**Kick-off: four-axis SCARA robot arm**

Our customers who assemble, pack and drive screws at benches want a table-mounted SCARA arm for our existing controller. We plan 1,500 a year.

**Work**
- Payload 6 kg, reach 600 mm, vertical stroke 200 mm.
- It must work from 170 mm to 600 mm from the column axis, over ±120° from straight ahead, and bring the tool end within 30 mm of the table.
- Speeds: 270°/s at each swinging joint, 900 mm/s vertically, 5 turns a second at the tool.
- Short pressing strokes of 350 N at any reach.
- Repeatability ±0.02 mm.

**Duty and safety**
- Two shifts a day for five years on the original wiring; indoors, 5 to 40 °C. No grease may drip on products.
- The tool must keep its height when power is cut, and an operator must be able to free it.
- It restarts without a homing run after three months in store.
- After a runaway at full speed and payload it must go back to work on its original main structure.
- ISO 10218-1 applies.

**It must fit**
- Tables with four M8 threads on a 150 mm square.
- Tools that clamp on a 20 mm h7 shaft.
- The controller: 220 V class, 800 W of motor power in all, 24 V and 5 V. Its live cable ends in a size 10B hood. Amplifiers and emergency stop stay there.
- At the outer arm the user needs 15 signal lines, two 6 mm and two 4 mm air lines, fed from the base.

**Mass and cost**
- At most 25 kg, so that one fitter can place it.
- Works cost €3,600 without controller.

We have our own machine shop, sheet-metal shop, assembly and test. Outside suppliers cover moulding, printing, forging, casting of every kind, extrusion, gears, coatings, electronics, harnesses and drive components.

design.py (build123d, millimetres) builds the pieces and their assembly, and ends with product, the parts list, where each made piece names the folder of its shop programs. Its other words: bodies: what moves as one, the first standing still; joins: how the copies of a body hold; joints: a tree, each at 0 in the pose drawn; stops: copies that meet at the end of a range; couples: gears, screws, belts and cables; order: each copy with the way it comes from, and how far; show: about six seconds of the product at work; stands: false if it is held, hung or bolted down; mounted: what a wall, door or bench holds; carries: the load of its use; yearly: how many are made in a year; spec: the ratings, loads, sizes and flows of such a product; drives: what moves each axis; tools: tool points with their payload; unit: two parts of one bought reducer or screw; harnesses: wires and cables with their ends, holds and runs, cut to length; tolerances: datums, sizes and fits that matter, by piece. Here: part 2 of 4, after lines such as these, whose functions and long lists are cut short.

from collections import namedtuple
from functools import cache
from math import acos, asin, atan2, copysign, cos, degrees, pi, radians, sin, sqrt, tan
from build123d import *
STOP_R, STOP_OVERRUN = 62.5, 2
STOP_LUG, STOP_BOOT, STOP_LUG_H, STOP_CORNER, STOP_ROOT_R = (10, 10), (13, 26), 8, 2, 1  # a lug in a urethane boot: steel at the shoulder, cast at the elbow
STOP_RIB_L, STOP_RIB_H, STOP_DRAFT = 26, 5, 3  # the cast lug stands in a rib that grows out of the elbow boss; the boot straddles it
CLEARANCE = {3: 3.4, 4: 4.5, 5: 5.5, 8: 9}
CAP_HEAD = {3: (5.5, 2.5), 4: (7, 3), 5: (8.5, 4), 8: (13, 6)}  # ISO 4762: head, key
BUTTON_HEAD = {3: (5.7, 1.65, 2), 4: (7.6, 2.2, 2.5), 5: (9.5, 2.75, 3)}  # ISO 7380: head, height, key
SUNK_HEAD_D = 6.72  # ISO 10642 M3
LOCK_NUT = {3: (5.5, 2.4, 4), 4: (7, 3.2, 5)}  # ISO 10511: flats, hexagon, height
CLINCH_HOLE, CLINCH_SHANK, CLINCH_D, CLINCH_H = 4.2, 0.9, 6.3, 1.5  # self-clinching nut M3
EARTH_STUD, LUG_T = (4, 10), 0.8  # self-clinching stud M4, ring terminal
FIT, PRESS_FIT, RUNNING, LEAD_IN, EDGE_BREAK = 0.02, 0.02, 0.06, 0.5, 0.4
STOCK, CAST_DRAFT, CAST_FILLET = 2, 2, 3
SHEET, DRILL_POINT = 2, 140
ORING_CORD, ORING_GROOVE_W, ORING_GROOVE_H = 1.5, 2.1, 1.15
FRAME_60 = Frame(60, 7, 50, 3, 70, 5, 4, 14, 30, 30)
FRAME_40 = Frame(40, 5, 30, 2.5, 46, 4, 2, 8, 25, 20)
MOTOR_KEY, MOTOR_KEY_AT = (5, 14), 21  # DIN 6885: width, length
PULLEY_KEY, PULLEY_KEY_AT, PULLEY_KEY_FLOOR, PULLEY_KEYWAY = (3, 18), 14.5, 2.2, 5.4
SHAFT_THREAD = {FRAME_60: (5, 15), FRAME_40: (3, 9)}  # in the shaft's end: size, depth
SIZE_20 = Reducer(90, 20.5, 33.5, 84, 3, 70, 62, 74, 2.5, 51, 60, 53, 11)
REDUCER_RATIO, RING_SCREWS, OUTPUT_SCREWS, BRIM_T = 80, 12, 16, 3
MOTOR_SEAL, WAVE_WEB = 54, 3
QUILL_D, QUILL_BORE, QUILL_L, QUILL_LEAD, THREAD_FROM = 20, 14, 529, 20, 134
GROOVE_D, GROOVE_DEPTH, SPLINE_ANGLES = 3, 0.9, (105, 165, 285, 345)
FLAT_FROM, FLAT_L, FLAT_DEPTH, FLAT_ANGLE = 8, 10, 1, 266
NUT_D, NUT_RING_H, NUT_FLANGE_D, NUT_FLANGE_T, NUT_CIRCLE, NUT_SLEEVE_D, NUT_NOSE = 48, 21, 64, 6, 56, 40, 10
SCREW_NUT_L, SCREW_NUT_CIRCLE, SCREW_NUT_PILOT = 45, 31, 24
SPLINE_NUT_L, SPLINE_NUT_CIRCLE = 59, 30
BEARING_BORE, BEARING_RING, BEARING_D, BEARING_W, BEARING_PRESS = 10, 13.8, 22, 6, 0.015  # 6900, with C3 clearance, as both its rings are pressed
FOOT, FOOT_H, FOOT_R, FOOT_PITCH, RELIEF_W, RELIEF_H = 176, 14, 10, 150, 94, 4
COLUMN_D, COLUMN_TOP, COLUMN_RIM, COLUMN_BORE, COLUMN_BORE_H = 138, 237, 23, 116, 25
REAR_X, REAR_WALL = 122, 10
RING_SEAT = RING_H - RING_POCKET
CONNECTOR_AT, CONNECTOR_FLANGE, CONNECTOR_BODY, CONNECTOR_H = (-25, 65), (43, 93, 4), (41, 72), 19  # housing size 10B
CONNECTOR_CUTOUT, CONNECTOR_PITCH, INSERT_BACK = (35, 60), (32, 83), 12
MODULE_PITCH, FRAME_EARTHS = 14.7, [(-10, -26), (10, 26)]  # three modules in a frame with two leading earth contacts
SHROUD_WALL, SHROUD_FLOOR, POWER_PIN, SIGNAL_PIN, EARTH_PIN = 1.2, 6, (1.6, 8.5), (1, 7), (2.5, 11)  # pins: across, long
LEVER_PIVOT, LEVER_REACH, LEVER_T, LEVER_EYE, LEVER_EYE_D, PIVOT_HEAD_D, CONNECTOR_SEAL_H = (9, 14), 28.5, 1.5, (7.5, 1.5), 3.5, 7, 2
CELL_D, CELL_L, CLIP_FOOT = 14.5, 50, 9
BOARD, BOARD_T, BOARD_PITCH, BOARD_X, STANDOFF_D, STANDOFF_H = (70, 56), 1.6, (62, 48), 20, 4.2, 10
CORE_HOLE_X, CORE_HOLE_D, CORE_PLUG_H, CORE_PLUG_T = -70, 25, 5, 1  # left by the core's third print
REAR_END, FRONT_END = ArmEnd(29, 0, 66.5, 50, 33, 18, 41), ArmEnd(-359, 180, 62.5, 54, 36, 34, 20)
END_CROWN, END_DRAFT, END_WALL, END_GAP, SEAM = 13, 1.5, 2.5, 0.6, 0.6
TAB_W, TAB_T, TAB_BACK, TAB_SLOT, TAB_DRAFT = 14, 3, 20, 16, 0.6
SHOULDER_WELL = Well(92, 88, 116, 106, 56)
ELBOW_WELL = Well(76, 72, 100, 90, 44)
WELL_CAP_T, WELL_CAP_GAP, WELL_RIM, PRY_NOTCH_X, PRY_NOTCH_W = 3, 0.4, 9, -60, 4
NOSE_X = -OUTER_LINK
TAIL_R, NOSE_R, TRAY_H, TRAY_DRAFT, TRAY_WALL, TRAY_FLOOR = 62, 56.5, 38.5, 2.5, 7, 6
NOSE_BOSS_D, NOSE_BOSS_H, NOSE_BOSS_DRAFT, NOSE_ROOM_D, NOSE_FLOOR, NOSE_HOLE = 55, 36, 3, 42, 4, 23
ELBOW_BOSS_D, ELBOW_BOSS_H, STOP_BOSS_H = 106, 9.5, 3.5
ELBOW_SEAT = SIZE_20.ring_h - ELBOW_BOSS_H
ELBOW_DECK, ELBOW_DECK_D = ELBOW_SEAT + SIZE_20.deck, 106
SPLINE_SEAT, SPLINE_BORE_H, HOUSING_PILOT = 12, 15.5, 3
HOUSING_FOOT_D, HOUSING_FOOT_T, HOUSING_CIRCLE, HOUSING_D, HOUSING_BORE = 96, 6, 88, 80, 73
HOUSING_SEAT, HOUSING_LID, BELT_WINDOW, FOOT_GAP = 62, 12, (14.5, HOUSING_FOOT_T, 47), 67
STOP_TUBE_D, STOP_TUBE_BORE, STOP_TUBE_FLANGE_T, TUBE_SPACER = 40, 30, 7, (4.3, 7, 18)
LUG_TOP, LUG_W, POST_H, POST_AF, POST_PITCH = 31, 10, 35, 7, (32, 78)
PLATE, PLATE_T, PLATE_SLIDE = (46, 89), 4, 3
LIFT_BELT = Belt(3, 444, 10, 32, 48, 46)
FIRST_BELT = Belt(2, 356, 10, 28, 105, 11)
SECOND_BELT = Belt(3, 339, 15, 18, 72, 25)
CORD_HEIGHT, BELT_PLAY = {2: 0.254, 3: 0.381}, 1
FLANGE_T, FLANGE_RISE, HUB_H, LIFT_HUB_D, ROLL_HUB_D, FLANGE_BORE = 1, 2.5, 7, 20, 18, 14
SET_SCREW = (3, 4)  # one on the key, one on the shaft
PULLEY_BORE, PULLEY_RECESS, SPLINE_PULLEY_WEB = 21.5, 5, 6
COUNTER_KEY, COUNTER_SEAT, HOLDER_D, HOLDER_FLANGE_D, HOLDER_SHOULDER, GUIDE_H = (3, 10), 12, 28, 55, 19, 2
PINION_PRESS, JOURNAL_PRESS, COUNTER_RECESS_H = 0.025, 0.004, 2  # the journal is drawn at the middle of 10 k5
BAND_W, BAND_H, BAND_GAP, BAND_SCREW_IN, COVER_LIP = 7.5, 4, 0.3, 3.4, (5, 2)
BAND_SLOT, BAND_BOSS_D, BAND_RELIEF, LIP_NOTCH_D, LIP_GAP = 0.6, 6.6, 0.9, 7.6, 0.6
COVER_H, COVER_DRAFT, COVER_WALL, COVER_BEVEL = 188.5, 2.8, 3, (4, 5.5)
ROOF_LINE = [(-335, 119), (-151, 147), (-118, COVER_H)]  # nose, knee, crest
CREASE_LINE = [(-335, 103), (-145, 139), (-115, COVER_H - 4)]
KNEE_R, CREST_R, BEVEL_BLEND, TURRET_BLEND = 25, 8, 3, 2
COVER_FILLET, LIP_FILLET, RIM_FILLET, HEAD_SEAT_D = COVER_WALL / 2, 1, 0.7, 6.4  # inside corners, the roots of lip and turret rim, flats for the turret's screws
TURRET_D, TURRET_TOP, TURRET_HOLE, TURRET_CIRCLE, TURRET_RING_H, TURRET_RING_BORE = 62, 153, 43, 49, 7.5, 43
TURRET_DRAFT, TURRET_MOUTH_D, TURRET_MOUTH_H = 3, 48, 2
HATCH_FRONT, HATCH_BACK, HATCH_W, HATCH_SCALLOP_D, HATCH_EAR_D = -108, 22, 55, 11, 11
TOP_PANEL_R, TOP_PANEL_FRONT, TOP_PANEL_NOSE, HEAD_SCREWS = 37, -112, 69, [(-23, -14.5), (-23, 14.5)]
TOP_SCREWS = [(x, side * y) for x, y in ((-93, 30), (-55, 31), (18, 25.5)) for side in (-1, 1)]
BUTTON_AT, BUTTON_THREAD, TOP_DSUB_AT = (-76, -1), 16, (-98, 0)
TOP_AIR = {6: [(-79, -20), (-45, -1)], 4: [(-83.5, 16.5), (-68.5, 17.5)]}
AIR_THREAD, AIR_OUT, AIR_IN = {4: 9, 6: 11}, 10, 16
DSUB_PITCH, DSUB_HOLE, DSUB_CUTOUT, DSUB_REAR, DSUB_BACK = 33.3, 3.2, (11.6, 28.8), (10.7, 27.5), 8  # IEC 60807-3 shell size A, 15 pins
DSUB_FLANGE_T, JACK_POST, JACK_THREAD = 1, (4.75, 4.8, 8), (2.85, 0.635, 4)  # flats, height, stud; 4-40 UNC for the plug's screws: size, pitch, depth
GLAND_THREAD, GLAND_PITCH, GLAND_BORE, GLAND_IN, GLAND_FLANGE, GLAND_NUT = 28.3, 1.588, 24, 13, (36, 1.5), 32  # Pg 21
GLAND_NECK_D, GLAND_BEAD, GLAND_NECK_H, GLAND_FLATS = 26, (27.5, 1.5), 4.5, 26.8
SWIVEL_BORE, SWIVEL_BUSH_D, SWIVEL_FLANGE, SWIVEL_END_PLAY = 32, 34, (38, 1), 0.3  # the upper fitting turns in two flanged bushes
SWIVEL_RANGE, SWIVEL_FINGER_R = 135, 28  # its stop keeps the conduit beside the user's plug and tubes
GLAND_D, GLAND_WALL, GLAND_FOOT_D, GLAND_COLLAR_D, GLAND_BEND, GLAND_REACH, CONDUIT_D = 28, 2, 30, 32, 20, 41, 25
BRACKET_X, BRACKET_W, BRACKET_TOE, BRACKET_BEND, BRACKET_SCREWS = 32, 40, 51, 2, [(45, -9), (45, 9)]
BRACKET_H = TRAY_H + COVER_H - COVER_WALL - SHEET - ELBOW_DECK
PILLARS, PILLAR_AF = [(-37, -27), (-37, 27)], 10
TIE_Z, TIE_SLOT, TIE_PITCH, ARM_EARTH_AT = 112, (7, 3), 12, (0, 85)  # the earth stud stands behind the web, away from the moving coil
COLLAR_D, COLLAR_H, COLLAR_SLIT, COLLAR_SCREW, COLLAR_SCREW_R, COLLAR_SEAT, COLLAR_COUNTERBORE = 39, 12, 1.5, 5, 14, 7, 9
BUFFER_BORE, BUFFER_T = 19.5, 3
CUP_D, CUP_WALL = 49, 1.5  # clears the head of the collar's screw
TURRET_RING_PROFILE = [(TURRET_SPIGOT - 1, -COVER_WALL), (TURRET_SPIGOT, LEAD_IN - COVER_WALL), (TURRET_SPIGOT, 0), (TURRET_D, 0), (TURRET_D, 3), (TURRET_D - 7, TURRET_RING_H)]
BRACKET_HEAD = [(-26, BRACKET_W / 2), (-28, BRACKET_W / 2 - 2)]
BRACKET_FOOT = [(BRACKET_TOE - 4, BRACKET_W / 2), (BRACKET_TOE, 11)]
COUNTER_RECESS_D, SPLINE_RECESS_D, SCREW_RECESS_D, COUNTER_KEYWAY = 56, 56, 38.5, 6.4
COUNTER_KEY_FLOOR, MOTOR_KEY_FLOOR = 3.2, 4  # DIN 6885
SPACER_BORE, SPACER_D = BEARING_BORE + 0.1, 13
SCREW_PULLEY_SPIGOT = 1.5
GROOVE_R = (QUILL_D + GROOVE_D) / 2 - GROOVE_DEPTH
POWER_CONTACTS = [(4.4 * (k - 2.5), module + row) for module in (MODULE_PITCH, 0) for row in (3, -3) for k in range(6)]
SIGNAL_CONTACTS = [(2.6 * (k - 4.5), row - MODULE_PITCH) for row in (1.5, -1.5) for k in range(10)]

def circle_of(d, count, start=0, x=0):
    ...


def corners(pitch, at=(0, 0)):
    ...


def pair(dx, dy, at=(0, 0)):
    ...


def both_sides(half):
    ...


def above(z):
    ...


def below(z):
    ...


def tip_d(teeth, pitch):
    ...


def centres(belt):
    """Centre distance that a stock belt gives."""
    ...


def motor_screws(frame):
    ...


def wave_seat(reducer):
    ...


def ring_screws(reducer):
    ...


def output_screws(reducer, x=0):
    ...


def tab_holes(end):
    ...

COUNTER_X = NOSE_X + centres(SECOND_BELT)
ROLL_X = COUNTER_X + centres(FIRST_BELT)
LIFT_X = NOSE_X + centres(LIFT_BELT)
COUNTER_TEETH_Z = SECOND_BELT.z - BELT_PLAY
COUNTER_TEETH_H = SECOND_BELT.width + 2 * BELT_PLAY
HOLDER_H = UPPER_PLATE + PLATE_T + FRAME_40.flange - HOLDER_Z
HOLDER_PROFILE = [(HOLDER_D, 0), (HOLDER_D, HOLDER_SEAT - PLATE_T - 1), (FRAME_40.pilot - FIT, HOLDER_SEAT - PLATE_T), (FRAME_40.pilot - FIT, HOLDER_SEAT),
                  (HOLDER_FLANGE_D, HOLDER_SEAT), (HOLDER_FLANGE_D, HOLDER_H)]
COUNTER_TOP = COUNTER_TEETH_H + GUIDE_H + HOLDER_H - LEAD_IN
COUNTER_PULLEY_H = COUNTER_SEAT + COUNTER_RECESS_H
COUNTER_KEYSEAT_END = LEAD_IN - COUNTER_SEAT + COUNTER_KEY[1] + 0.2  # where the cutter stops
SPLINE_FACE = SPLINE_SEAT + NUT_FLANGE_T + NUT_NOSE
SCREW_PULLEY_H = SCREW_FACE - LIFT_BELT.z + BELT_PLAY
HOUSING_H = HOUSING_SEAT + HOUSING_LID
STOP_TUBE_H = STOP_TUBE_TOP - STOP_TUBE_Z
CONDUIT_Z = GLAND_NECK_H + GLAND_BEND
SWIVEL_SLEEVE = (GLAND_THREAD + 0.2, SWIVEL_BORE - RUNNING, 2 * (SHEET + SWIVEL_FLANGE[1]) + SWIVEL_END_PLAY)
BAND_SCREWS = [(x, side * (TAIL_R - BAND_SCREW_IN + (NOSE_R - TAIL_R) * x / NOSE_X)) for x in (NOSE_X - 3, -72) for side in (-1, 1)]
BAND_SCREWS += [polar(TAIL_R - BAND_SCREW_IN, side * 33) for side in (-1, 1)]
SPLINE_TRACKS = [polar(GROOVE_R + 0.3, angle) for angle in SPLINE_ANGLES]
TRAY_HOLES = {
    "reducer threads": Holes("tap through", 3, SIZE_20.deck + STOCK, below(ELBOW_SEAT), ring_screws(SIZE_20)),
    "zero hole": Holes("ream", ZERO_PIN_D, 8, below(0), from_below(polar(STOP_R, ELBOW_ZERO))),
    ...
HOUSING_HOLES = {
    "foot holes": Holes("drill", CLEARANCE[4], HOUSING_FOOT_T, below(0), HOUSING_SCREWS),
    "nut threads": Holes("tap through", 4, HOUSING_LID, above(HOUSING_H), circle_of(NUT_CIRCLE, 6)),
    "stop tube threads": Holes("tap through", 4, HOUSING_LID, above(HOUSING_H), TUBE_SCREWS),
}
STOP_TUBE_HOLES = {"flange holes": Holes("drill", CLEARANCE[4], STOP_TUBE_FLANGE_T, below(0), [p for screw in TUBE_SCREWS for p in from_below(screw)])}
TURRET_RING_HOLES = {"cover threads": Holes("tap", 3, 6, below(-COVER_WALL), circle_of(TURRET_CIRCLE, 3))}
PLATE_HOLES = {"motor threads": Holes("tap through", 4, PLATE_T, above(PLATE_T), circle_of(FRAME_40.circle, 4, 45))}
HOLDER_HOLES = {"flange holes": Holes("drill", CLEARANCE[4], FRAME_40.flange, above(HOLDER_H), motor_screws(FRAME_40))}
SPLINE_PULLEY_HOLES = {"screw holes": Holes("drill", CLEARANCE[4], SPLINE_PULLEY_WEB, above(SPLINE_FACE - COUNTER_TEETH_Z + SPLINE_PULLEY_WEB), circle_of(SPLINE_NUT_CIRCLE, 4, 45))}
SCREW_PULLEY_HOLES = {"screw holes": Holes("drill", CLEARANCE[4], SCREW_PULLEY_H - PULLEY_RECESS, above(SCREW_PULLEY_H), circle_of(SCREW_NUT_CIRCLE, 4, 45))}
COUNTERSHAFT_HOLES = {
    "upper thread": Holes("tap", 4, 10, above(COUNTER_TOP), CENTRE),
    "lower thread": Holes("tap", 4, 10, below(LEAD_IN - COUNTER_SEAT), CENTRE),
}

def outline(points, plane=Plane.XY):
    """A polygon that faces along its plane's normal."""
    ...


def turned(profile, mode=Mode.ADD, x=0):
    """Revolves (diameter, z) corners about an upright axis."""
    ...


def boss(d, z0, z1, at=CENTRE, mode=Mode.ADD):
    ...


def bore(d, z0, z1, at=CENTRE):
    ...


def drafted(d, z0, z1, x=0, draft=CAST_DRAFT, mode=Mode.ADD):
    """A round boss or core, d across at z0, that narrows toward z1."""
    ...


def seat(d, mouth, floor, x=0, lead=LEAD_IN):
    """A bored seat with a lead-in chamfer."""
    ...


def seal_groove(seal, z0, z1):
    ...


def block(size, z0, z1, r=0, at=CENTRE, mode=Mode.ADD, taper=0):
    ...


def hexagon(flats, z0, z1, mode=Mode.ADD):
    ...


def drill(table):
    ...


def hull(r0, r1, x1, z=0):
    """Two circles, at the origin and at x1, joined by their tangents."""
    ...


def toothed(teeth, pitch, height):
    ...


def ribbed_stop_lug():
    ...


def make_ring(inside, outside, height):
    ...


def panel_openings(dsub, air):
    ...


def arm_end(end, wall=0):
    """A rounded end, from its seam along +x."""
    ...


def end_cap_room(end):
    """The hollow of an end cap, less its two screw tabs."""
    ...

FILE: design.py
def countersink(face, at, depth):
    with Locations(*[face.location * Pos(*p) for p in at]):
        CounterSinkHole(CLEARANCE[3] / 2, SUNK_HEAD_D / 2, depth, 90)


def make_end_cap(end):
    with BuildPart() as cap:
        add(arm_end(end))
        add(end_cap_room(end), mode=Mode.SUBTRACT)
        split(bisect_by=Plane.YZ.offset(SEAM))
        countersink(below(0), tab_holes(end), TAB_T)
    return cap.part


def make_rear_end_cap():
    return make_end_cap(REAR_END)


def make_front_end_cap():
    return make_end_cap(FRONT_END)


def make_well_cap(well):
    with BuildPart() as cap:
        boss(well.cap - 2 * WELL_CAP_GAP, 0, WELL_CAP_T)
        countersink(above(WELL_CAP_T), pair(well.circle, 0), WELL_CAP_T)
    return cap.part


def make_shoulder_cap():
    return make_well_cap(SHOULDER_WELL)


def make_elbow_cap():
    return make_well_cap(ELBOW_WELL)


# ---------------------------------------------------------------- outer arm: tray and cover
def tray_plan(inset, z):
    return hull(TAIL_R - inset, NOSE_R - inset, NOSE_X, z)


@cache
def tray_outside():
    top = TRAY_H + STOCK
    with BuildPart() as body:
        extrude(tray_plan(0, top), -top, taper=TRAY_DRAFT)
        drafted(NOSE_BOSS_D, 0, -NOSE_BOSS_H, NOSE_X, NOSE_BOSS_DRAFT)
        fillet(body.edges().filter_by(Plane.XY).filter_by_position(Axis.Z, -NOSE_BOSS_H, 0), 2)
        drafted(ELBOW_BOSS_D, 0, -ELBOW_BOSS_H - STOCK)
        block((STOP_RIB_L + 2 * CAST_FILLET, STOP_BOOT[1] + 2), 0, -STOP_BOSS_H, CAST_FILLET, [(-STOP_R, 0)], taper=CAST_DRAFT)
        with Locations(below(-STOP_BOSS_H).location * Pos(-STOP_R, 0)):
            add(ribbed_stop_lug())
        drafted(SIZE_20.d - 2 * STOCK, -ELBOW_BOSS_H - STOCK, ELBOW_SEAT - STOCK, mode=Mode.SUBTRACT)
    return body.part


@cache
def tray_room():
    top, half = TRAY_H + STOCK, POST_PITCH[0] / 2
    lugs = [(x, x) for x in (COUNTER_X - half, COUNTER_X + half, LIFT_X - half)] + [(LIFT_X + half, ROLL_X - half), (ROLL_X + half, -LUG_W)]
    with BuildPart() as room:
        extrude(tray_plan(TRAY_WALL, top), TRAY_FLOOR - top, taper=CAST_DRAFT)
        fillet(room.faces().sort_by(Axis.Z)[0].edges(), CAST_FILLET)
        drafted(2 * NOSE_R, 0, SPLINE_SEAT + HOUSING_PILOT, NOSE_X - 3, mode=Mode.SUBTRACT)
        drafted(2 * TAIL_R, 0, ELBOW_DECK + STOCK, 10, mode=Mode.SUBTRACT)
        for x0, x1 in lugs:
            block((x1 - x0 + LUG_W, 4 * LUG_W), LUG_TOP + STOCK, 0, 4, pair(0, POST_PITCH[1] + 3 * LUG_W, ((x0 + x1) / 2, 0)), Mode.SUBTRACT, -CAST_DRAFT)
        drafted(NOSE_ROOM_D - STOCK, SPLINE_SEAT + HOUSING_PILOT, NOSE_FLOOR + STOCK - NOSE_BOSS_H, NOSE_X)
        drafted(FRAME_60.pilot - 2 * STOCK, ELBOW_DECK + STOCK, ELBOW_SEAT - STOCK)
    return room.part


def make_tray():
    nose = [(NOSE_X, 0)]
    with BuildPart() as tray:
        add(tray_outside())
        add(tray_room(), mode=Mode.SUBTRACT)
        split(bisect_by=above(TRAY_H), keep=Keep.BOTTOM)
        extrude(tray_plan(TRAY_WALL + 1, LUG_TOP), TRAY_H, mode=Mode.SUBTRACT)
        bore(ELBOW_DECK_D, ELBOW_DECK, TRAY_H)
        bore(ELBOW_BOSS_D, -ELBOW_BOSS_H, -ELBOW_BOSS_H - STOCK)
        seat(SIZE_20.d, -ELBOW_BOSS_H, ELBOW_SEAT)
        seat(FRAME_60.pilot, ELBOW_DECK, ELBOW_SEAT)
        seal_groove(MOTOR_SEAL, ELBOW_DECK - ORING_GROOVE_H, ELBOW_DECK)
        bore(HOUSING_FOOT_D, SPLINE_SEAT, TRAY_H, nose)
        seat(NUT_D, SPLINE_SEAT, SPLINE_SEAT - SPLINE_BORE_H, NOSE_X)
        bore(NOSE_ROOM_D, NOSE_FLOOR - NOSE_BOSS_H, SPLINE_SEAT, nose)
        drill(TRAY_HOLES)
    return tray.part


def under_roof(line, bevel, wall):
    """The drafted skirt, cut off along a side-view line."""
    points = [(x + wall / 2, z - wall) for x, z in line]
    with BuildPart() as body:
        extrude(hull(TAIL_R - BAND_W - bevel[0] - wall, NOSE_R - BAND_W - bevel[1] - wall, NOSE_X), COVER_H + 1, taper=COVER_DRAFT)
        with BuildSketch(Plane.XZ) as side:
            Polygon((points[0][0], -1), (TAIL_R, -1), (TAIL_R, points[-1][1]), *points[::-1], align=None)
            for point, r in zip(points[1:], (KNEE_R + wall, CREST_R - wall)):
                fillet(side.vertices().sort_by_distance((*point, 0))[0], r)
        extrude(amount=TAIL_R, both=True, mode=Mode.INTERSECT)
    return body.part


def roof_and_rim(body):
    roof = [face for face in body.faces() if face.normal_at().Z > 0.2]
    edges = [edge for face in roof for edge in face.edges()]
    rim = [edge for edge in edges if sum(edge.is_same(other) for other in edges) == 1]
    return roof, sorted(rim, key=lambda edge: atan2(round((edge @ 0.5).Y) + 1, (edge @ 0.5).X - NOSE_X / 2))


@cache
def cover_body(wall=0):
    """Skirt and roof, joined by a bevel that narrows from the nose to the top."""
    skirt = under_roof(CREASE_LINE, (0, 0), wall)
    roof, eaves = roof_and_rim(under_roof(ROOF_LINE, COVER_BEVEL, wall))
    faces = roof + [face for face in skirt.faces() if face.normal_at().Z < 0.2]
    crease = roof_and_rim(skirt)[1]
    for low, high in zip(crease, eaves):
        same_way = (low @ 1 - low @ 0).dot(high @ 1 - high @ 0) > 0
        faces.append(Face.make_surface_from_curves(low, high if same_way else high.reversed()))
    with BuildPart() as body:
        add(Solid(Shell(faces)).fix())
        fillet([body.edges().sort_by_distance(edge @ 0.5)[0] for edge in crease + eaves], COVER_FILLET if wall else BEVEL_BLEND)
        drafted(TURRET_D - 2 * wall, TURRET_TOP - 2 * wall, CREASE_LINE[0][1], NOSE_X, -TURRET_DRAFT)
        if wall:
            fillet(body.faces().sort_by_distance((NOSE_X, 0, TURRET_TOP))[0].edges(), COVER_FILLET)
        else:
            fillet(body.edges().filter_by(GeomType.ELLIPSE).sort_by_distance((NOSE_X, 0, ROOF_LINE[0][1]))[0], TURRET_BLEND)
    return body.part


def hatch():
    """The opening over the top panel; with the conduit's elbow unclipped, the cover lifts past the fittings and along the conduit."""
    with BuildSketch(above(COVER_H - COVER_WALL)) as sketch:
        with Locations(((HATCH_FRONT + HATCH_BACK) / 2, 0)):
            Rectangle(HATCH_BACK - HATCH_FRONT, HATCH_W)
        fillet(sketch.vertices().group_by(Axis.X)[-1], HATCH_BACK)
        fillet(sketch.vertices().group_by(Axis.X)[0], 4)
        with Locations(*PILLARS):
            Circle(HATCH_SCALLOP_D / 2)
        with Locations(*TOP_SCREWS[:4]):
            Circle(HATCH_EAR_D / 2, mode=Mode.SUBTRACT)
    return sketch.sketch


@cache
def cover_outside():
    with BuildPart() as body:
        extrude(tray_plan(BAND_W - COVER_LIP[0], 0), COVER_LIP[1], taper=COVER_DRAFT)
        add(cover_body())
        fillet(body.faces().filter_by(Plane.XY).sort_by(Axis.Z)[1].inner_wires()[0].edges(), LIP_FILLET)
        bore(LIP_NOTCH_D, 0, COVER_LIP[1] + LIP_FILLET, BAND_SCREWS)
        drafted(TURRET_D - 2 * COVER_WALL, TURRET_TOP, TURRET_TOP - COVER_WALL, NOSE_X, 1, Mode.SUBTRACT)
        fillet(body.faces().sort_by_distance((NOSE_X, 0, TURRET_TOP))[0].edges(), RIM_FILLET)
    return body.part


@cache
def cover_room():
    shelf, screws = TURRET_TOP - COVER_WALL, circle_of(TURRET_CIRCLE, 3, 0, NOSE_X)
    with BuildPart() as room:
        add(cover_body(COVER_WALL))
        extrude(hatch(), COVER_WALL)
        boss(CLEARANCE[3] + 0.4, COVER_H - COVER_WALL, COVER_H, TOP_SCREWS)
        boss(TURRET_HOLE, shelf - COVER_WALL, shelf, [(NOSE_X, 0)])
        boss(CLEARANCE[3], shelf - COVER_WALL, shelf, screws)
        boss(HEAD_SEAT_D, shelf - COVER_WALL - COVER_FILLET, shelf - COVER_WALL, screws)
    return room.part


def make_cover():
    with BuildPart() as cover:
        add(cover_outside())
        add(cover_room(), mode=Mode.SUBTRACT)
    return cover.part


def band_outside():
    with BuildPart() as body:
        extrude(tray_plan(0, 0), BAND_H, taper=COVER_DRAFT)
        fillet(body.faces().sort_by(Axis.Z)[-1].edges(), 1)
        extrude(tray_plan(BAND_W - BAND_GAP, BAND_H), COVER_LIP[1] + BAND_RELIEF - BAND_H, taper=1, mode=Mode.SUBTRACT)
    return body.part


def band_room():
    with BuildPart() as room:
        extrude(tray_plan(BAND_W - COVER_LIP[0] - LIP_GAP, 0), COVER_LIP[1], taper=COVER_DRAFT)
        edge = BAND_W - BAND_GAP + (BAND_H - COVER_LIP[1] - BAND_RELIEF) * tan(radians(1))
        extrude(tray_plan(edge - BAND_RELIEF, COVER_LIP[1]), BAND_RELIEF, taper=45)  # clears the root of the cover's lip
        bore(BAND_BOSS_D, 0, COVER_LIP[1] + BAND_RELIEF, BAND_SCREWS)
        with BuildSketch():
            with Locations(*BAND_SCREWS):
                SlotCenterToCenter(BAND_SLOT, CLEARANCE[3] + 0.2)
        extrude(amount=BAND_H, taper=1)
    return room.part


def make_band():
    """The blue ring that holds the cover's lip down on the tray."""
    with BuildPart() as band:
        add(band_outside())
        add(band_room(), mode=Mode.SUBTRACT)
    return band.part


def make_turret_ring():
    with BuildPart() as ring:
        turned([(0, -COVER_WALL), *TURRET_RING_PROFILE, (0, TURRET_RING_H)])
        bore(TURRET_RING_BORE, -COVER_WALL, TURRET_RING_H)
        seat(TURRET_MOUTH_D, TURRET_RING_H, TURRET_RING_H - TURRET_MOUTH_H)
        drill(TURRET_RING_HOLES)
    return ring.part


def make_top_panel():
    with BuildPart() as panel:
        with BuildSketch() as sketch:
            with BuildLine():
                ThreePointArc((0, -TOP_PANEL_R), (TOP_PANEL_R, 0), (0, TOP_PANEL_R))
                Polyline((0, TOP_PANEL_R), *pair(0, -TOP_PANEL_NOSE, (TOP_PANEL_FRONT, 0)), (0, -TOP_PANEL_R))
            make_face()
            fillet(sketch.vertices().group_by(Axis.X)[0], 5)
        extrude(amount=SHEET)
        bore(SWIVEL_BUSH_D, 0, SHEET)
        panel_openings(TOP_DSUB_AT, TOP_AIR)
        bore(BUTTON_THREAD + 0.3, 0, SHEET, [BUTTON_AT])
        bore(CLINCH_HOLE, 0, SHEET, TOP_SCREWS)
        bore(CLEARANCE[3], 0, SHEET, HEAD_SCREWS)
        bore(CLEARANCE[5], 0, SHEET, PILLARS)
    return panel.part


def make_harness_bracket():
    """A Z of sheet: a foot behind the elbow motor, and a head that, with the two pillars, carries the top panel and the conduit."""
    back = BRACKET_X + SHEET
    with BuildPart() as bracket:
        with BuildSketch(Plane.XZ) as side:
            Polygon((BRACKET_X, 0), (BRACKET_TOE, 0), (BRACKET_TOE, SHEET), (back, SHEET), (back, BRACKET_H), (TOP_PANEL_FRONT, BRACKET_H),
                    (TOP_PANEL_FRONT, BRACKET_H - SHEET), (BRACKET_X, BRACKET_H - SHEET), align=None)
            for x, z, outside in ((BRACKET_X, 0, 1), (back, SHEET, 0), (back, BRACKET_H, 1), (BRACKET_X, BRACKET_H - SHEET, 0)):
                fillet(side.vertices().sort_by_distance((x, z, 0))[0], BRACKET_BEND + outside * SHEET)
        extrude(amount=BRACKET_W / 2, both=True)
        edge = BRACKET_FOOT[::-1] + BRACKET_HEAD
        extrude(outline(both_sides(edge)), BRACKET_H, mode=Mode.INTERSECT)
        bore(SWIVEL_BUSH_D, BRACKET_H - SHEET, BRACKET_H)
        bore(STANDOFF_D, BRACKET_H - SHEET, BRACKET_H, HEAD_SCREWS)
        bore(CLEARANCE[4], 0, SHEET, BRACKET_SCREWS)
        with BuildSketch(Plane.YZ.offset(BRACKET_X)):
            with Locations(*pair(0, TIE_PITCH, (0, TIE_Z))):
                RectangleRounded(*TIE_SLOT, 1)
            with Locations(ARM_EARTH_AT):
                Circle(EARTH_STUD[0] / 2)
        extrude(amount=SHEET, mode=Mode.SUBTRACT)
    return bracket.part


def make_swivel_sleeve():
    """The journal of the upper conduit fitting, clamped on its thread."""
    inside, outside, height = SWIVEL_SLEEVE
    with BuildPart() as sleeve:
        boss(outside, 0, height)
        chamfer(sleeve.edges().sort_by(Axis.Z)[-1], LEAD_IN)
        bore(inside, 0, height)
    return sleeve.part


def make_swivel_stop():
    """A washer keyed on the fitting's flats, whose finger meets two posts under the bracket's head."""
    (x, y), turn = HEAD_SCREWS[1], radians(SWIVEL_RANGE)
    width = 2 * (y * cos(turn) - x * sin(turn)) - STANDOFF_D
    with BuildPart() as stop:
        with BuildSketch() as sketch:
            Circle(SWIVEL_FLANGE[0] / 2)
            Rectangle(SWIVEL_FINGER_R, width, align=(Align.MIN, Align.CENTER))
            fillet([v for v in sketch.vertices() if abs(v.Y) > 1], 1.5)
            add(gland_section(0.2), mode=Mode.SUBTRACT)
        extrude(amount=SHEET)
    return stop.part

# ---------------------------------------------------------------- outer arm: quill drive
def make_nut_housing():
    """The ball nut's ground body sits in the lid's bore, its flange under the lid. The window is open through the foot, which comes down over both belts."""
    with BuildPart() as housing:
        boss(HOUSING_FOOT_D - FIT, 0, HOUSING_FOOT_T)
        boss(HOUSING_D, 0, HOUSING_H)
        rims = housing.edges().filter_by(GeomType.CIRCLE).sort_by(Axis.Z)
        chamfer([rims[0], rims[-1]], LEAD_IN)
        seat(HOUSING_BORE, 0, HOUSING_SEAT)
        seat(NUT_D, HOUSING_SEAT, HOUSING_H)
        block((HOUSING_D, HOUSING_D), *BELT_WINDOW[1:], at=[(BELT_WINDOW[0] + HOUSING_D / 2, 0)], mode=Mode.SUBTRACT)
        block((HOUSING_D, FOOT_GAP), 0, HOUSING_FOOT_T, at=[(HOUSING_D / 2, 0)], mode=Mode.SUBTRACT)
        drill(HOUSING_HOLES)
    return housing.part


def make_stop_tube():
    """The quill's down stop: it stands on the nut housing and reaches up through the cover's turret without touching it."""
    with BuildPart() as tube:
        boss(NUT_FLANGE_D, 0, STOP_TUBE_FLANGE_T)
        boss(STOP_TUBE_D, 0, STOP_TUBE_H)
        chamfer(tube.edges().sort_by(Axis.Z)[-1], LEAD_IN)
        bore(STOP_TUBE_BORE, 0, STOP_TUBE_H)
        drill(STOP_TUBE_HOLES)
    return tube.part


def make_slide_plate():
    """Carries a small motor or the countershaft; it slides on its slots to tension the belt."""
    with BuildPart() as plate:
        with BuildSketch():
            RectangleRounded(*PLATE, 4)
            with Locations(*corners(POST_PITCH)):
                SlotCenterToCenter(PLATE_SLIDE, CLEARANCE[4], mode=Mode.SUBTRACT)
        extrude(amount=PLATE_T)
        seat(FRAME_40.pilot, PLATE_T, 0)
        drill(PLATE_HOLES)
    return plate.part


def flange_d(belt):
    return round(tip_d(belt.driver, belt.pitch) + 2 * FLANGE_RISE)


def make_counter_pulley():
    with BuildPart() as pulley:
        toothed(FIRST_BELT.driven, FIRST_BELT.pitch, COUNTER_PULLEY_H - FLANGE_T)
        boss(flange_d(SECOND_BELT), 0, COUNTER_PULLEY_H)
        bore(COUNTER_RECESS_D, 0, COUNTER_RECESS_H)
        seat(BEARING_BORE, COUNTER_PULLEY_H, 0)
        block((COUNTER_KEYWAY, COUNTER_KEY[0]), 0, COUNTER_PULLEY_H, at=[(COUNTER_KEYWAY / 2, 0)], mode=Mode.SUBTRACT)
    return pulley.part


def keyseat(key, floor, z):
    with BuildSketch(Plane.YZ.offset(floor)) as sketch:
        with Locations((0, z)):
            SlotOverall(key[1], key[0], rotation=90)
    extrude(sketch.sketch, key[0], mode=Mode.SUBTRACT)


def make_countershaft():
    """From below: the large pulley's keyed seat, the pinion's press seat, a collar that guides the belt, the journal."""
    foot = LEAD_IN - COUNTER_SEAT
    with BuildPart() as shaft:
        boss(BEARING_BORE - FIT, foot, 0)
        boss(BEARING_BORE + PINION_PRESS, 0, COUNTER_TEETH_H)
        boss(flange_d(SECOND_BELT), COUNTER_TEETH_H, COUNTER_TEETH_H + FLANGE_T)
        boss(SPACER_D, COUNTER_TEETH_H, COUNTER_TEETH_H + GUIDE_H)
        boss(BEARING_BORE + JOURNAL_PRESS, COUNTER_TEETH_H, COUNTER_TOP)
        rims = shaft.edges().filter_by(GeomType.CIRCLE).sort_by(Axis.Z)
        chamfer([rims[0], rims[-1]], LEAD_IN)
        keyseat((COUNTER_KEY[0], 2 * (COUNTER_KEYSEAT_END - foot) + COUNTER_KEY[0]), COUNTER_KEY_FLOOR, foot)
        drill(COUNTERSHAFT_HOLES)
    return shaft.part


def make_bearing_spacer():
    return make_ring(SPACER_BORE, SPACER_D, HOLDER_H - 2 * BEARING_W)


def make_bearing_holder():
    with BuildPart() as holder:
        turned([(0, 0), *HOLDER_PROFILE, (0, HOLDER_H)])
        bore(HOLDER_SHOULDER, 0, HOLDER_H)
        seat(BEARING_D - BEARING_PRESS, 0, BEARING_W)
        seat(BEARING_D - BEARING_PRESS, HOLDER_H, HOLDER_H - BEARING_W)
        drill(HOLDER_HOLES)
    return holder.part


def make_spline_pulley():
    web = SPLINE_FACE - COUNTER_TEETH_Z
    with BuildPart() as pulley:
        toothed(SECOND_BELT.driven, SECOND_BELT.pitch, COUNTER_TEETH_H)
        seat(NUT_SLEEVE_D, 0, web)
        bore(SPLINE_RECESS_D, web + SPLINE_PULLEY_WEB, COUNTER_TEETH_H)
        bore(PULLEY_BORE, 0, COUNTER_TEETH_H)
        drill(SPLINE_PULLEY_HOLES)
    return pulley.part


def make_screw_pulley():
    with BuildPart() as pulley:
        toothed(LIFT_BELT.driven, LIFT_BELT.pitch, SCREW_PULLEY_H)
        boss(SCREW_NUT_PILOT - FIT, 0, SCREW_PULLEY_H + SCREW_PULLEY_SPIGOT)
        bore(SCREW_RECESS_D, 0, PULLEY_RECESS)
        bore(PULLEY_BORE, 0, SCREW_PULLEY_H + SCREW_PULLEY_SPIGOT)
        drill(SCREW_PULLEY_HOLES)
    return pulley.part


def make_stop_collar():
    with BuildPart() as collar:
        boss(COLLAR_D, 0, COLLAR_H)
        bore(QUILL_D, 0, COLLAR_H)
        chamfer(collar.edges().filter_by(GeomType.CIRCLE), LEAD_IN)
        block((COLLAR_D, COLLAR_SLIT), 0, COLLAR_H, at=[(COLLAR_D / 2, 0)], mode=Mode.SUBTRACT)
        for d, start in ((COLLAR_COUNTERBORE, COLLAR_SEAT), (CLEARANCE[COLLAR_SCREW], 0), (COLLAR_SCREW, -COLLAR_D / 2)):
            with BuildSketch(Plane.XZ.offset(start)):
                with Locations((COLLAR_SCREW_R, COLLAR_H / 2)):
                    Circle(d / 2)
            extrude(amount=COLLAR_D, mode=Mode.SUBTRACT)
    return collar.part


def make_collar_buffer():
    return make_ring(BUFFER_BORE, COLLAR_D, BUFFER_T)


def make_catch_cup():
    """Catches grease round the lower collar; its rim is level with the collar, so that only the buffer meets the tray."""
    with BuildPart() as cup:
        boss(CUP_D, -CUP_WALL, COLLAR_H)
        bore(CUP_D - 2 * CUP_WALL, 0, COLLAR_H)
        bore(QUILL_D + FIT, -CUP_WALL, 0)
    return cup.part


def stop_buffer_outside():
    with BuildPart() as body:
        block(STOP_BOOT, 0, STOP_LUG_H, STOP_CORNER, taper=0.5)
    return body.part


def make_stop_buffer():
    with BuildPart() as boot:
        add(stop_buffer_outside())
        add(ribbed_stop_lug(), mode=Mode.SUBTRACT)
    return boot.part


# ---------------------------------------------------------------- bought: catalogue pulleys, z from the foot of the teeth
def set_screw_z(belt):
    return belt.width + 2 * BELT_PLAY + FLANGE_T + HUB_H / 2


def make_motor_pulley(belt, hub_d):
    width = belt.width + 2 * BELT_PLAY
    top = width + FLANGE_T + HUB_H
    with BuildPart() as pulley:
        toothed(belt.driver, belt.pitch, width)
        for z in (-FLANGE_T, width):
            boss(flange_d(belt), z, z + FLANGE_T)
        boss(hub_d, width, top)
        bore(FLANGE_BORE, -FLANGE_T, 0)
        seat(FRAME_40.shaft, top, 0)
        block((PULLEY_KEYWAY, PULLEY_KEY[0]), 0, top, at=[(PULLEY_KEYWAY / 2, 0)], mode=Mode.SUBTRACT)
        with Locations(*[Rot(0, 0, turn) * Pos(hub_d / 2, 0, set_screw_z(belt)) * Rot(0, 90, 0) for turn in (0, 90)]):
            Cylinder(SET_SCREW[0] / 2, hub_d, mode=Mode.SUBTRACT)
    return pulley.part


def make_pinion():
    with BuildPart() as pinion:
        toothed(SECOND_BELT.driver, SECOND_BELT.pitch, COUNTER_TEETH_H)
        seat(BEARING_BORE, COUNTER_TEETH_H, 0)
    return pinion.part


# ---------------------------------------------------------------- bought: servo motors
def motor_socket(motor, kind):
    """A socket's mouth: z is the way its plug comes out, x runs along its pins."""
    depth = motor.stator + motor.brake + (motor.encoder if kind == "encoder" else 0)
    if motor.side_plugs:
        return Plane((6, motor.frame.side / 2 + 6, 13 - depth), x_dir=(0, 0, 1), z_dir=(1, 0, 0))
    return Plane((motor.frame.side / 2 + 6, 6.5 if kind == "encoder" else -10.5, 2 - depth), x_dir=(0, 1, 0), z_dir=(0, 0, -1))


def add_socket(motor, kind):
    width, height, depth = (13.3, 7.3, 6) if kind == "encoder" else (14.2 if motor.brake else 10, 10, 9)  # Micro-Fit, Mini-Fit
    with Locations(motor_socket(motor, kind).location):
        Box(width + 3, 13, 12, align=(Align.CENTER, Align.CENTER, Align.MAX))
        Box(width, height, 2 * depth, mode=Mode.SUBTRACT)


def motor_section(frame, z0, z1):
    """The square case, its corners fluted for the screw driver."""
    block((frame.side, frame.side), z0, z1)
    flute = frame.side - frame.circle / sqrt(2) + CAP_HEAD[frame.screw][0] + 1
    block((flute, flute), z0, z1, frame.screw, corners((frame.side, frame.side)), Mode.SUBTRACT)


def make_stator(motor):
    frame = motor.frame
    with BuildPart() as stator:
        motor_section(frame, -frame.flange, -motor.stator)
        block((frame.side, frame.side), 0, -frame.flange, 3)
        boss(frame.pilot - FIT, 0, frame.pilot_h)
        bore(CLEARANCE[frame.screw], 0, -frame.flange, motor_screws(frame))
        bore(frame.shaft + RUNNING, frame.pilot_h, -motor.stator)
        bore(frame.rotor + 1, -10, 10 - motor.stator)
        if not motor.brake:
            add_socket(motor, "power")
    return stator.part


def make_rotor(motor):
    frame = motor.frame
    with BuildPart() as rotor:
        boss(frame.shaft, frame.shaft_l, -motor.stator - motor.brake - 8)
        chamfer(rotor.edges().sort_by(Axis.Z)[-1], LEAD_IN)
        boss(frame.rotor, -10 - RUNNING, 10 + RUNNING - motor.stator)
        if frame is FRAME_60:
            keyseat(MOTOR_KEY, MOTOR_KEY_FLOOR, MOTOR_KEY_AT)
        else:
            keyseat(PULLEY_KEY, PULLEY_KEY_FLOOR, PULLEY_KEY_AT)
        bore(SHAFT_THREAD[frame][0], frame.shaft_l, frame.shaft_l - SHAFT_THREAD[frame][1])
    return rotor.part


def make_brake(motor):
    with BuildPart() as brake:
        motor_section(motor.frame, -motor.stator, -motor.stator - motor.brake)
        bore(motor.frame.shaft + 1, -motor.stator, -motor.stator - motor.brake)
        add_socket(motor, "power")
    return brake.part


def make_encoder(motor):
    top = -motor.stator - motor.brake
    with BuildPart() as encoder:
        motor_section(motor.frame, top, top - motor.encoder)
        bore(motor.frame.shaft + 1, top, top - 10)
        add_socket(motor, "encoder")
    return encoder.part


def make_key(key, square=False):
    with BuildPart() as part:
        with BuildSketch(Plane.YZ):
            Rectangle(*key) if square else SlotOverall(key[1], key[0], rotation=90)
        extrude(amount=key[0])
    return part.part


# ---------------------------------------------------------------- bought: strain wave reducers, z from the flexspline's brim
def raceway(reducer, play=0):
    z, half = (BRIM_T + reducer.ring_h) / 2, reducer.roller + play
    return [(reducer.race - 2 * half, z), (reducer.race, z - half), (reducer.race + 2 * half, z), (reducer.race, z + half)]


def make_flexspline(reducer):
    with BuildPart() as hat:
        boss(reducer.d - FIT, 0, BRIM_T)
        chamfer(hat.edges().sort_by(Axis.Z)[0], LEAD_IN)
        boss(reducer.cup - 0.2, 0, reducer.length - 1)
        bore(reducer.cup - 2, 0, reducer.length)
        bore(CLEARANCE[reducer.screw], 0, BRIM_T, ring_screws(reducer))
        seal_groove(reducer.brim_seal, 0, ORING_GROOVE_H)
    return hat.part


def make_bearing_ring(reducer):
    with BuildPart() as ring:
        boss(reducer.d - FIT, BRIM_T, reducer.ring_h)
        chamfer(ring.edges().sort_by(Axis.Z)[-1], LEAD_IN)
        bore(reducer.race + 0.4, BRIM_T, reducer.ring_h)
        turned(raceway(reducer), Mode.SUBTRACT)
        bore(CLEARANCE[reducer.screw], BRIM_T, reducer.ring_h, ring_screws(reducer))
    return ring.part


def make_crossed_rollers(reducer):
    with BuildPart() as rollers:
        turned(raceway(reducer))  # the rollers as one ring
    return rollers.part


def make_circular_spline(reducer):
    with BuildPart() as spline:
        boss(reducer.race - 0.4, BRIM_T + 1, reducer.ring_h)
        boss(reducer.out_d - FIT, reducer.ring_h, reducer.length)
        bore(reducer.cup, 0, reducer.length)
        bore(reducer.cup + 3, 0, reducer.ring_h)
        turned(raceway(reducer, RUNNING), Mode.SUBTRACT)
        bore(reducer.screw, reducer.length - 12, reducer.length, output_screws(reducer))
        seal_groove(reducer.out_seal, reducer.length - ORING_GROOVE_H, reducer.length)
    return spline.part


def make_wave_generator(reducer):
    with BuildPart() as cam:
        boss(26, 2, reducer.length - 1)
        boss(reducer.cup - 2 - 2 * RUNNING, reducer.length - 11, reducer.length - 1)
        seat(FRAME_60.shaft, 2, wave_seat(reducer))
        block((9.3, MOTOR_KEY[0]), 2, wave_seat(reducer), at=[(9.3 / 2, 0)], mode=Mode.SUBTRACT)
        bore(CLEARANCE[5], 0, reducer.length)
        bore(18, wave_seat(reducer) + WAVE_WEB, reducer.length)
    return cam.part


def make_o_ring(inside):
    with BuildPart() as ring:
        Torus((inside + ORING_CORD) / 2, ORING_CORD / 2)  # unsqueezed
    return ring.part


# ---------------------------------------------------------------- bought: ball screw spline, z of a nut from its pulley face
def thread_turn():
    with BuildPart() as groove:
        with BuildLine():
            Helix(QUILL_LEAD, QUILL_LEAD, GROOVE_R)
        with BuildSketch(Plane.XZ):
            with Locations((GROOVE_R, 0)):
                Circle(GROOVE_D / 2)
        sweep(is_frenet=True)
    return groove.part


def make_quill():
    turn = thread_turn()
    with BuildPart() as quill:
        boss(QUILL_D, 0, QUILL_L)  # tool end 20 h7
        bore(QUILL_BORE, 0, QUILL_L)
        chamfer(quill.edges().filter_by(GeomType.CIRCLE), LEAD_IN)
        for k in range(int((QUILL_L - THREAD_FROM) / QUILL_LEAD)):
            add(Location((0, 0, THREAD_FROM + k * QUILL_LEAD), (0, 0, 140)) * turn, mode=Mode.SUBTRACT, clean=False)
        bore(GROOVE_D, 0, QUILL_L, SPLINE_TRACKS)
        with Locations(Rot(0, 0, FLAT_ANGLE) * Pos(QUILL_D / 2, 0, FLAT_FROM + FLAT_L / 2)):
            Box(2 * FLAT_DEPTH, QUILL_D, FLAT_L, mode=Mode.SUBTRACT)
        with Locations(Rot(0, 0, FLAT_ANGLE + 120) * Pos(QUILL_D / 2 - 1, 0, FLAT_FROM + FLAT_L / 2) * Rot(0, -90, 0)):
            Cone(2, 0, 2, mode=Mode.SUBTRACT)  # seat for the tool's set screw
    return quill.part


def nut_races(play=0):
    for z in (NUT_NOSE + 6, NUT_NOSE + NUT_RING_H - 6):
        yield [(NUT_SLEEVE_D - 1, z - 2.5 - play), (NUT_SLEEVE_D + 4 + 2 * play, z), (NUT_SLEEVE_D - 1, z + 2.5 + play)]


def make_nut_bearing():
    """The flanged outer ring of a nut's two angular contact rows."""
    with BuildPart() as ring:
        boss(NUT_FLANGE_D - FIT, NUT_NOSE, NUT_NOSE + NUT_FLANGE_T)
        chamfer(ring.edges().filter_by(GeomType.CIRCLE), 0.3)
        boss(NUT_D - FIT, NUT_NOSE, NUT_NOSE + NUT_RING_H)
        bore(NUT_SLEEVE_D + RUNNING, 0, SPLINE_NUT_L)
        for race in nut_races(RUNNING):
            turned(race, Mode.SUBTRACT)
        bore(CLEARANCE[4], NUT_NOSE, NUT_NOSE + NUT_FLANGE_T, circle_of(NUT_CIRCLE, 6))
    return ring.part


def nut_sleeve(length, circle):
    turned([(0, 0), (NUT_SLEEVE_D - 1, 0), (NUT_SLEEVE_D - FIT, LEAD_IN), (NUT_SLEEVE_D - FIT, length), (0, length)])
    for race in nut_races():
        turned(race)
    bore(QUILL_D + RUNNING, 0, length)
    bore(4, 0, NUT_NOSE, circle_of(circle, 4, 45))


def make_screw_nut():
    with BuildPart() as nut:
        nut_sleeve(SCREW_NUT_L, SCREW_NUT_CIRCLE)
        seat(SCREW_NUT_PILOT, 0, SCREW_PULLEY_SPIGOT + LEAD_IN)
    return nut.part


def make_spline_nut():
    with BuildPart() as nut:
        nut_sleeve(SPLINE_NUT_L, SPLINE_NUT_CIRCLE)
        boss(GROOVE_D - RUNNING, NUT_NOSE + 1, SPLINE_NUT_L - 4, [(x, -y) for x, y in SPLINE_TRACKS])  # ball rows
    return nut.part


def make_outer_race():
    with BuildPart() as race:
        boss(BEARING_D, 0, BEARING_W)
        chamfer(race.edges().filter_by(GeomType.CIRCLE), 0.3)
        bore(BEARING_RING + RUNNING, 0, BEARING_W)
    return race.part


def make_belt(belt):
    """The corded back as it lies on both pulleys, the driver at the origin."""
    r0, r1, back = tip_d(belt.driver, belt.pitch) / 2, tip_d(belt.driven, belt.pitch) / 2, 2 * CORD_HEIGHT[belt.pitch]
    with BuildPart() as loop:
        extrude(hull(r0 + back, r1 + back, -centres(belt)), belt.width)
        extrude(hull(r0, r1, -centres(belt)), belt.width, mode=Mode.SUBTRACT)  # teeth left off
    return loop.part


# ---------------------------------------------------------------- bought: panel parts, z from the panel's outer face
def flatted(d, flats, z=0):
    with BuildSketch(above(z)) as sketch:
        Circle(d / 2)
        Rectangle(2 * d, flats, mode=Mode.INTERSECT)
    return sketch.sketch


def gland_section(play=0):
    return flatted(GLAND_THREAD + play, GLAND_FLATS + play)


def gland_neck(play=0, mode=Mode.ADD):
    """A bead with two flats, which key the elbow to its socket."""
    boss(GLAND_NECK_D + 2 * play, 0, GLAND_NECK_H, mode=mode)
    extrude(flatted(GLAND_BEAD[0] + 2 * play, GLAND_NECK_D + 0.2 + 2 * play, GLAND_NECK_H - GLAND_BEAD[1] - play), GLAND_BEAD[1] + 2 * play, mode=mode)


def make_swivel_bush():
    with BuildPart() as bush:
        boss(SWIVEL_FLANGE[0], 0, SWIVEL_FLANGE[1])
        boss(SWIVEL_BUSH_D, -SHEET, 0)
        bore(SWIVEL_BORE, -SHEET, SWIVEL_FLANGE[1])
    return bush.part


def make_conduit_socket():
    with BuildPart() as socket:
        boss(GLAND_FLANGE[0], 0, GLAND_FLANGE[1])
        extrude(gland_section(), -GLAND_IN)
        gland_neck()
        bore(GLAND_BORE, -GLAND_IN, GLAND_NECK_H)
        fillet(socket.faces().sort_by(Axis.Z)[0].inner_wires()[0].edges(), 1.2)
    return socket.part


@cache
def conduit_bend():
    """The shut elbow, which grips the socket's bead; the conduit leaves along +x."""
    outer, inner, collar, grip = GLAND_D / 2, GLAND_D / 2 - GLAND_WALL, GLAND_COLLAR_D / 2, GLAND_BEND + 7
    bend = Axis((GLAND_BEND, 0, GLAND_NECK_H), (0, 1, 0))
    with BuildPart() as elbow:
        boss(GLAND_FOOT_D, GLAND_FLANGE[1] + RUNNING, GLAND_NECK_H + 1.5)
        block((7, GLAND_FOOT_D + 2), GLAND_NECK_H, GLAND_NECK_H + 9, 1, [(5, 0)])  # the lid's two catches
        block((6, 8), GLAND_NECK_H, GLAND_NECK_H + 8, 1, [(1 - outer, 0)])  # its thumb tab
        for r, mode in ((outer, Mode.ADD), (inner, Mode.SUBTRACT)):
            with BuildSketch(above(GLAND_NECK_H)):
                Circle(r)
            revolve(axis=bend, revolution_arc=90, mode=mode)
        gland_neck(RUNNING, Mode.SUBTRACT)
        profile = [(GLAND_BEND, inner), (GLAND_BEND, outer), (GLAND_BEND + 2, outer), (GLAND_BEND + 4, collar), (GLAND_REACH - 3, collar),
                   (GLAND_REACH, collar - 1.5), (GLAND_REACH, CONDUIT_D / 2), (grip, CONDUIT_D / 2), (grip, inner)]
        revolve(outline([(x, CONDUIT_Z + r) for x, r in profile], Plane.XZ), Axis((0, 0, CONDUIT_Z), (1, 0, 0)))
        with Locations(*[(GLAND_REACH - 10, side * collar, CONDUIT_Z) for side in (-1, 1)]):
            Box(6, 3, 5, mode=Mode.SUBTRACT)  # release windows of the conduit clip
    return elbow.part


def lid_side():
    """All that lies outside the bend's centre line."""
    with BuildPart() as side:
        block((2 * GLAND_REACH, 2 * GLAND_REACH), 0, 2 * GLAND_REACH, at=[(GLAND_BEND - GLAND_REACH, 0)])
        block((2 * GLAND_BEND, 2 * GLAND_REACH), 0, GLAND_NECK_H, at=[(GLAND_BEND, 0)], mode=Mode.SUBTRACT)
        with Locations((GLAND_BEND, 0, GLAND_NECK_H)):
            Cylinder(GLAND_BEND, 2 * GLAND_REACH, rotation=(90, 0, 0), mode=Mode.SUBTRACT)
    return side.part


def make_conduit_elbow(lid=False):
    with BuildPart() as half:
        add(conduit_bend())
        add(lid_side(), mode=Mode.INTERSECT if lid else Mode.SUBTRACT)
    return half.part


def make_panel_nut(thread, flats, height, top=-SHEET):
    with BuildPart() as nut:
        hexagon(flats, top - height, top)
        bore(thread, top - height, top)
    return nut.part


def make_air_union(tube):
    with BuildPart() as union:
        hexagon(AIR_THREAD[tube] + 3, 0, 4)
        boss(AIR_THREAD[tube], -AIR_IN, AIR_OUT - 3)
        bore(tube, -AIR_IN, AIR_OUT)
        bore(tube + 1.5, 0, AIR_OUT)
        bore(tube + 3, 0, 1)
    return union.part


def make_release_ring(tube):
    with BuildPart() as ring:
        boss(tube + 1.5, 0, AIR_OUT)
        boss(tube + 3, AIR_OUT - 1.5, AIR_OUT)
        boss(tube + 3, 0, 1)
        bore(tube, 0, AIR_OUT)
    return ring.part


def make_release_button():
    with BuildPart() as button:
        boss(21, 0, 12.5)
        fillet(button.edges().sort_by(Axis.Z)[-1], 4.5)
        boss(BUTTON_THREAD, -16, 0)
    return button.part


def make_user_socket():
    with BuildPart() as socket:
        block((12.5, 39.2), 0, DSUB_FLANGE_T, 1)
        with BuildSketch(above(DSUB_FLANGE_T)) as shell:
            Trapezoid(25, 7.9, 80, rotation=90)
            fillet(shell.vertices(), 2)
        extrude(amount=6)
        block(DSUB_REAR, -DSUB_BACK, 0, 2)
        bore(1, 1, 7, [(1.4 if k % 2 == 0 else -1.4, 1.37 * (k - 7)) for k in range(15)])
        bore(3.1, 0, DSUB_FLANGE_T, pair(0, DSUB_PITCH))
    return socket.part


def make_jack_post():
    flats, height, stud = JACK_POST
    with BuildPart() as post:
        hexagon(flats, 0, height)
        shank(3, stud)
        bore(JACK_THREAD[0], height - JACK_THREAD[2], height)
    return post.part


def make_connector_housing():
    with BuildPart() as housing:
        block(CONNECTOR_FLANGE[:2], 0, CONNECTOR_FLANGE[2], 6)
        block(CONNECTOR_BODY, 0, CONNECTOR_H - CONNECTOR_SEAL_H, 5)
        with Locations(*[Location((0, side * LEVER_PIVOT[0], LEVER_PIVOT[1]), (0, 90, 0)) for side in (-1, 1)]):
            Cylinder(2.5, CONNECTOR_BODY[0] + 2 * LEVER_T)
        with Locations(*[Location((*p, LEVER_PIVOT[1]), (0, 90, 0)) for p in corners((CONNECTOR_BODY[0] + 3 * LEVER_T, 2 * LEVER_PIVOT[0]))]):
            Cylinder(PIVOT_HEAD_D / 2, LEVER_T)
        rims = housing.edges().group_by(Axis.X)
        fillet(rims[0] + rims[-1], 1)
        block((CONNECTOR_CUTOUT[0] - 1, CONNECTOR_CUTOUT[1] - 1), 0, CONNECTOR_H, 2, mode=Mode.SUBTRACT)
        bore(CLEARANCE[4], 0, CONNECTOR_FLANGE[2], corners(CONNECTOR_PITCH))
    return housing.part


def make_connector_seal():
    with BuildPart() as seal:
        block(CONNECTOR_BODY, CONNECTOR_H - CONNECTOR_SEAL_H, CONNECTOR_H, 5)
        block(CONNECTOR_CUTOUT, 0, CONNECTOR_H, 2, mode=Mode.SUBTRACT)
    return seal.part


def make_connector_insert():
    """Shrouded pins: the robot is the load, and the controller's live cable ends in sockets."""
    size = [side - 1 for side in CONNECTOR_CUTOUT]
    with BuildPart() as insert:
        block(size, -INSERT_BACK, CONNECTOR_H - 1, 2)
        block([side - 2 * SHROUD_WALL for side in size], SHROUD_FLOOR, CONNECTOR_H, 1, mode=Mode.SUBTRACT)
        for (d, length), places in ((POWER_PIN, POWER_CONTACTS), (SIGNAL_PIN, SIGNAL_CONTACTS), (EARTH_PIN, FRAME_EARTHS)):
            boss(d, SHROUD_FLOOR, SHROUD_FLOOR + length, places)
    return insert.part


def make_connector_lever():
    """A stirrup with a hook on each cheek; its pivot is the x axis."""
    cheek = [(-5, -4), (20, -8), (LEVER_REACH, -8), (LEVER_REACH, -4), (22, 4), (16, 13), (10, 17), (4, 16), (4, 11), (11, 9.5), (11, 5), (2, 5), (-5, 4)]
    half = CONNECTOR_BODY[0] / 2
    with BuildPart() as lever:
        with BuildSketch(Plane.YZ.offset(half), Plane.YZ.offset(-half - LEVER_T)) as side:
            Polygon(*cheek, align=None)
            fillet([v for v in side.vertices() if v.Y > -5 and v.X < LEVER_REACH - 1], 2)
            Circle(2.5, mode=Mode.SUBTRACT)
            with Locations(LEVER_EYE):
                Circle(LEVER_EYE_D / 2, mode=Mode.SUBTRACT)
        extrude(amount=LEVER_T)
        block((2 * half, LEVER_T), -8, -4, at=[(0, LEVER_REACH - LEVER_T / 2)])
    return lever.part


def make_cell():
    with BuildPart() as cell:
        Cylinder(CELL_D / 2, CELL_L, rotation=(90, 0, 0))
        chamfer(cell.edges().filter_by(GeomType.CIRCLE), LEAD_IN)
    return cell.part


def make_cell_clip():
    with BuildPart() as clip:
        block((CELL_D + 3, 14), 0, -CLIP_FOOT - CELL_D * 0.7)
        with Locations((0, 0, -CLIP_FOOT - CELL_D / 2)):
            Cylinder(CELL_D / 2, CELL_L, rotation=(90, 0, 0), mode=Mode.SUBTRACT)
        bore(3, 0, 2 - CLIP_FOOT)
    return clip.part


# ---------------------------------------------------------------- bought: fasteners
def shank(d, length):
    turned([(0, 0), (d, 0), (d, 0.12 * d - length), (0.76 * d, -length), (0, -length)])


@cache
def make_cap_screw(d, length):
    head, key = CAP_HEAD[d]
    with BuildPart() as screw:
        boss(head, 0, d)
        chamfer(screw.edges().sort_by(Axis.Z)[-1], d / 12)
        hexagon(key, 0.45 * d, d, Mode.SUBTRACT)
        shank(d, length)
    return screw.part


@cache
def make_button_screw(d, length):
    head, height, key = BUTTON_HEAD[d]
    with BuildPart() as screw:
        with BuildSketch(Plane.XZ):
            with BuildLine():
                Polyline((0.4 * d, height), (0, height), (0, 0), (head / 2, 0), (head / 2, 0.15 * height))
                RadiusArc((0.4 * d, height), (head / 2, 0.15 * height), 0.6 * head)
            make_face()
        revolve(axis=Axis.Z)
        hexagon(key, 0.3 * height, height, Mode.SUBTRACT)
        shank(d, length)
    return screw.part


@cache
def make_sunk_screw(d, length):
    with BuildPart() as screw:
        turned([(0, 0), (SUNK_HEAD_D, 0), (0, -SUNK_HEAD_D / 2)])
        shank(d, length)
        hexagon(2, -1.3, 0, Mode.SUBTRACT)
    return screw.part


@cache
def make_set_screw(d, length):
    with BuildPart() as screw:
        shank(d, length)
        hexagon(d / 2, -d / 2, 0, Mode.SUBTRACT)
    return screw.part


def make_lock_nut(d):
    flats, hexagon_h, height = LOCK_NUT[d]
    with BuildPart() as nut:
        extrude(outline(circle_of(flats / cos(pi / 6), 6)), hexagon_h)
        boss(0.95 * flats, 0, height)
        chamfer(nut.edges().sort_by(Axis.Z)[-1], d / 8)
        bore(d, 0, height)
    return nut.part


def make_clinch_nut():
    with BuildPart() as nut:
        boss(CLINCH_HOLE, -CLINCH_SHANK, 0)
        boss(CLINCH_D, 0, CLINCH_H)
        bore(3, -CLINCH_SHANK, CLINCH_H)
    return nut.part


def make_earth_stud():
    with BuildPart() as stud:
        boss(EARTH_STUD[0], 0, EARTH_STUD[1])
        chamfer(stud.edges().sort_by(Axis.Z)[-1], LEAD_IN)
    return stud.part


def make_dowel(d, length):
    with BuildPart() as pin:
        boss(d, 0, length)
        chamfer(pin.edges().filter_by(GeomType.CIRCLE), d / 10)
    return pin.part


def make_core_plug():
    with BuildPart() as cup:
        boss(CORE_HOLE_D + 2 * PRESS_FIT, 0, CORE_PLUG_H)
        fillet(cup.edges().sort_by(Axis.Z)[-1], CORE_PLUG_T)
        bore(CORE_HOLE_D - 2 * CORE_PLUG_T, 0, CORE_PLUG_H - CORE_PLUG_T)
    return cup.part


def make_post(d, flats, height):
    with BuildPart() as post:
        hexagon(flats, 0, height)
        shank(d, 7)
        bore(d, height - 10, height)
    return post.part


# ---------------------------------------------------------------- where the sub-assemblies stand
DOWN = Rot(180, 0, 0)
BOTTOM = Pos(0, 0, RELIEF_H - SHEET)
REAR = Plane.YZ.offset(REAR_X + SHEET).location
RING = Pos(0, 0, COLUMN_TOP)
SHOULDER = RING * Pos(0, 0, RING_SEAT)
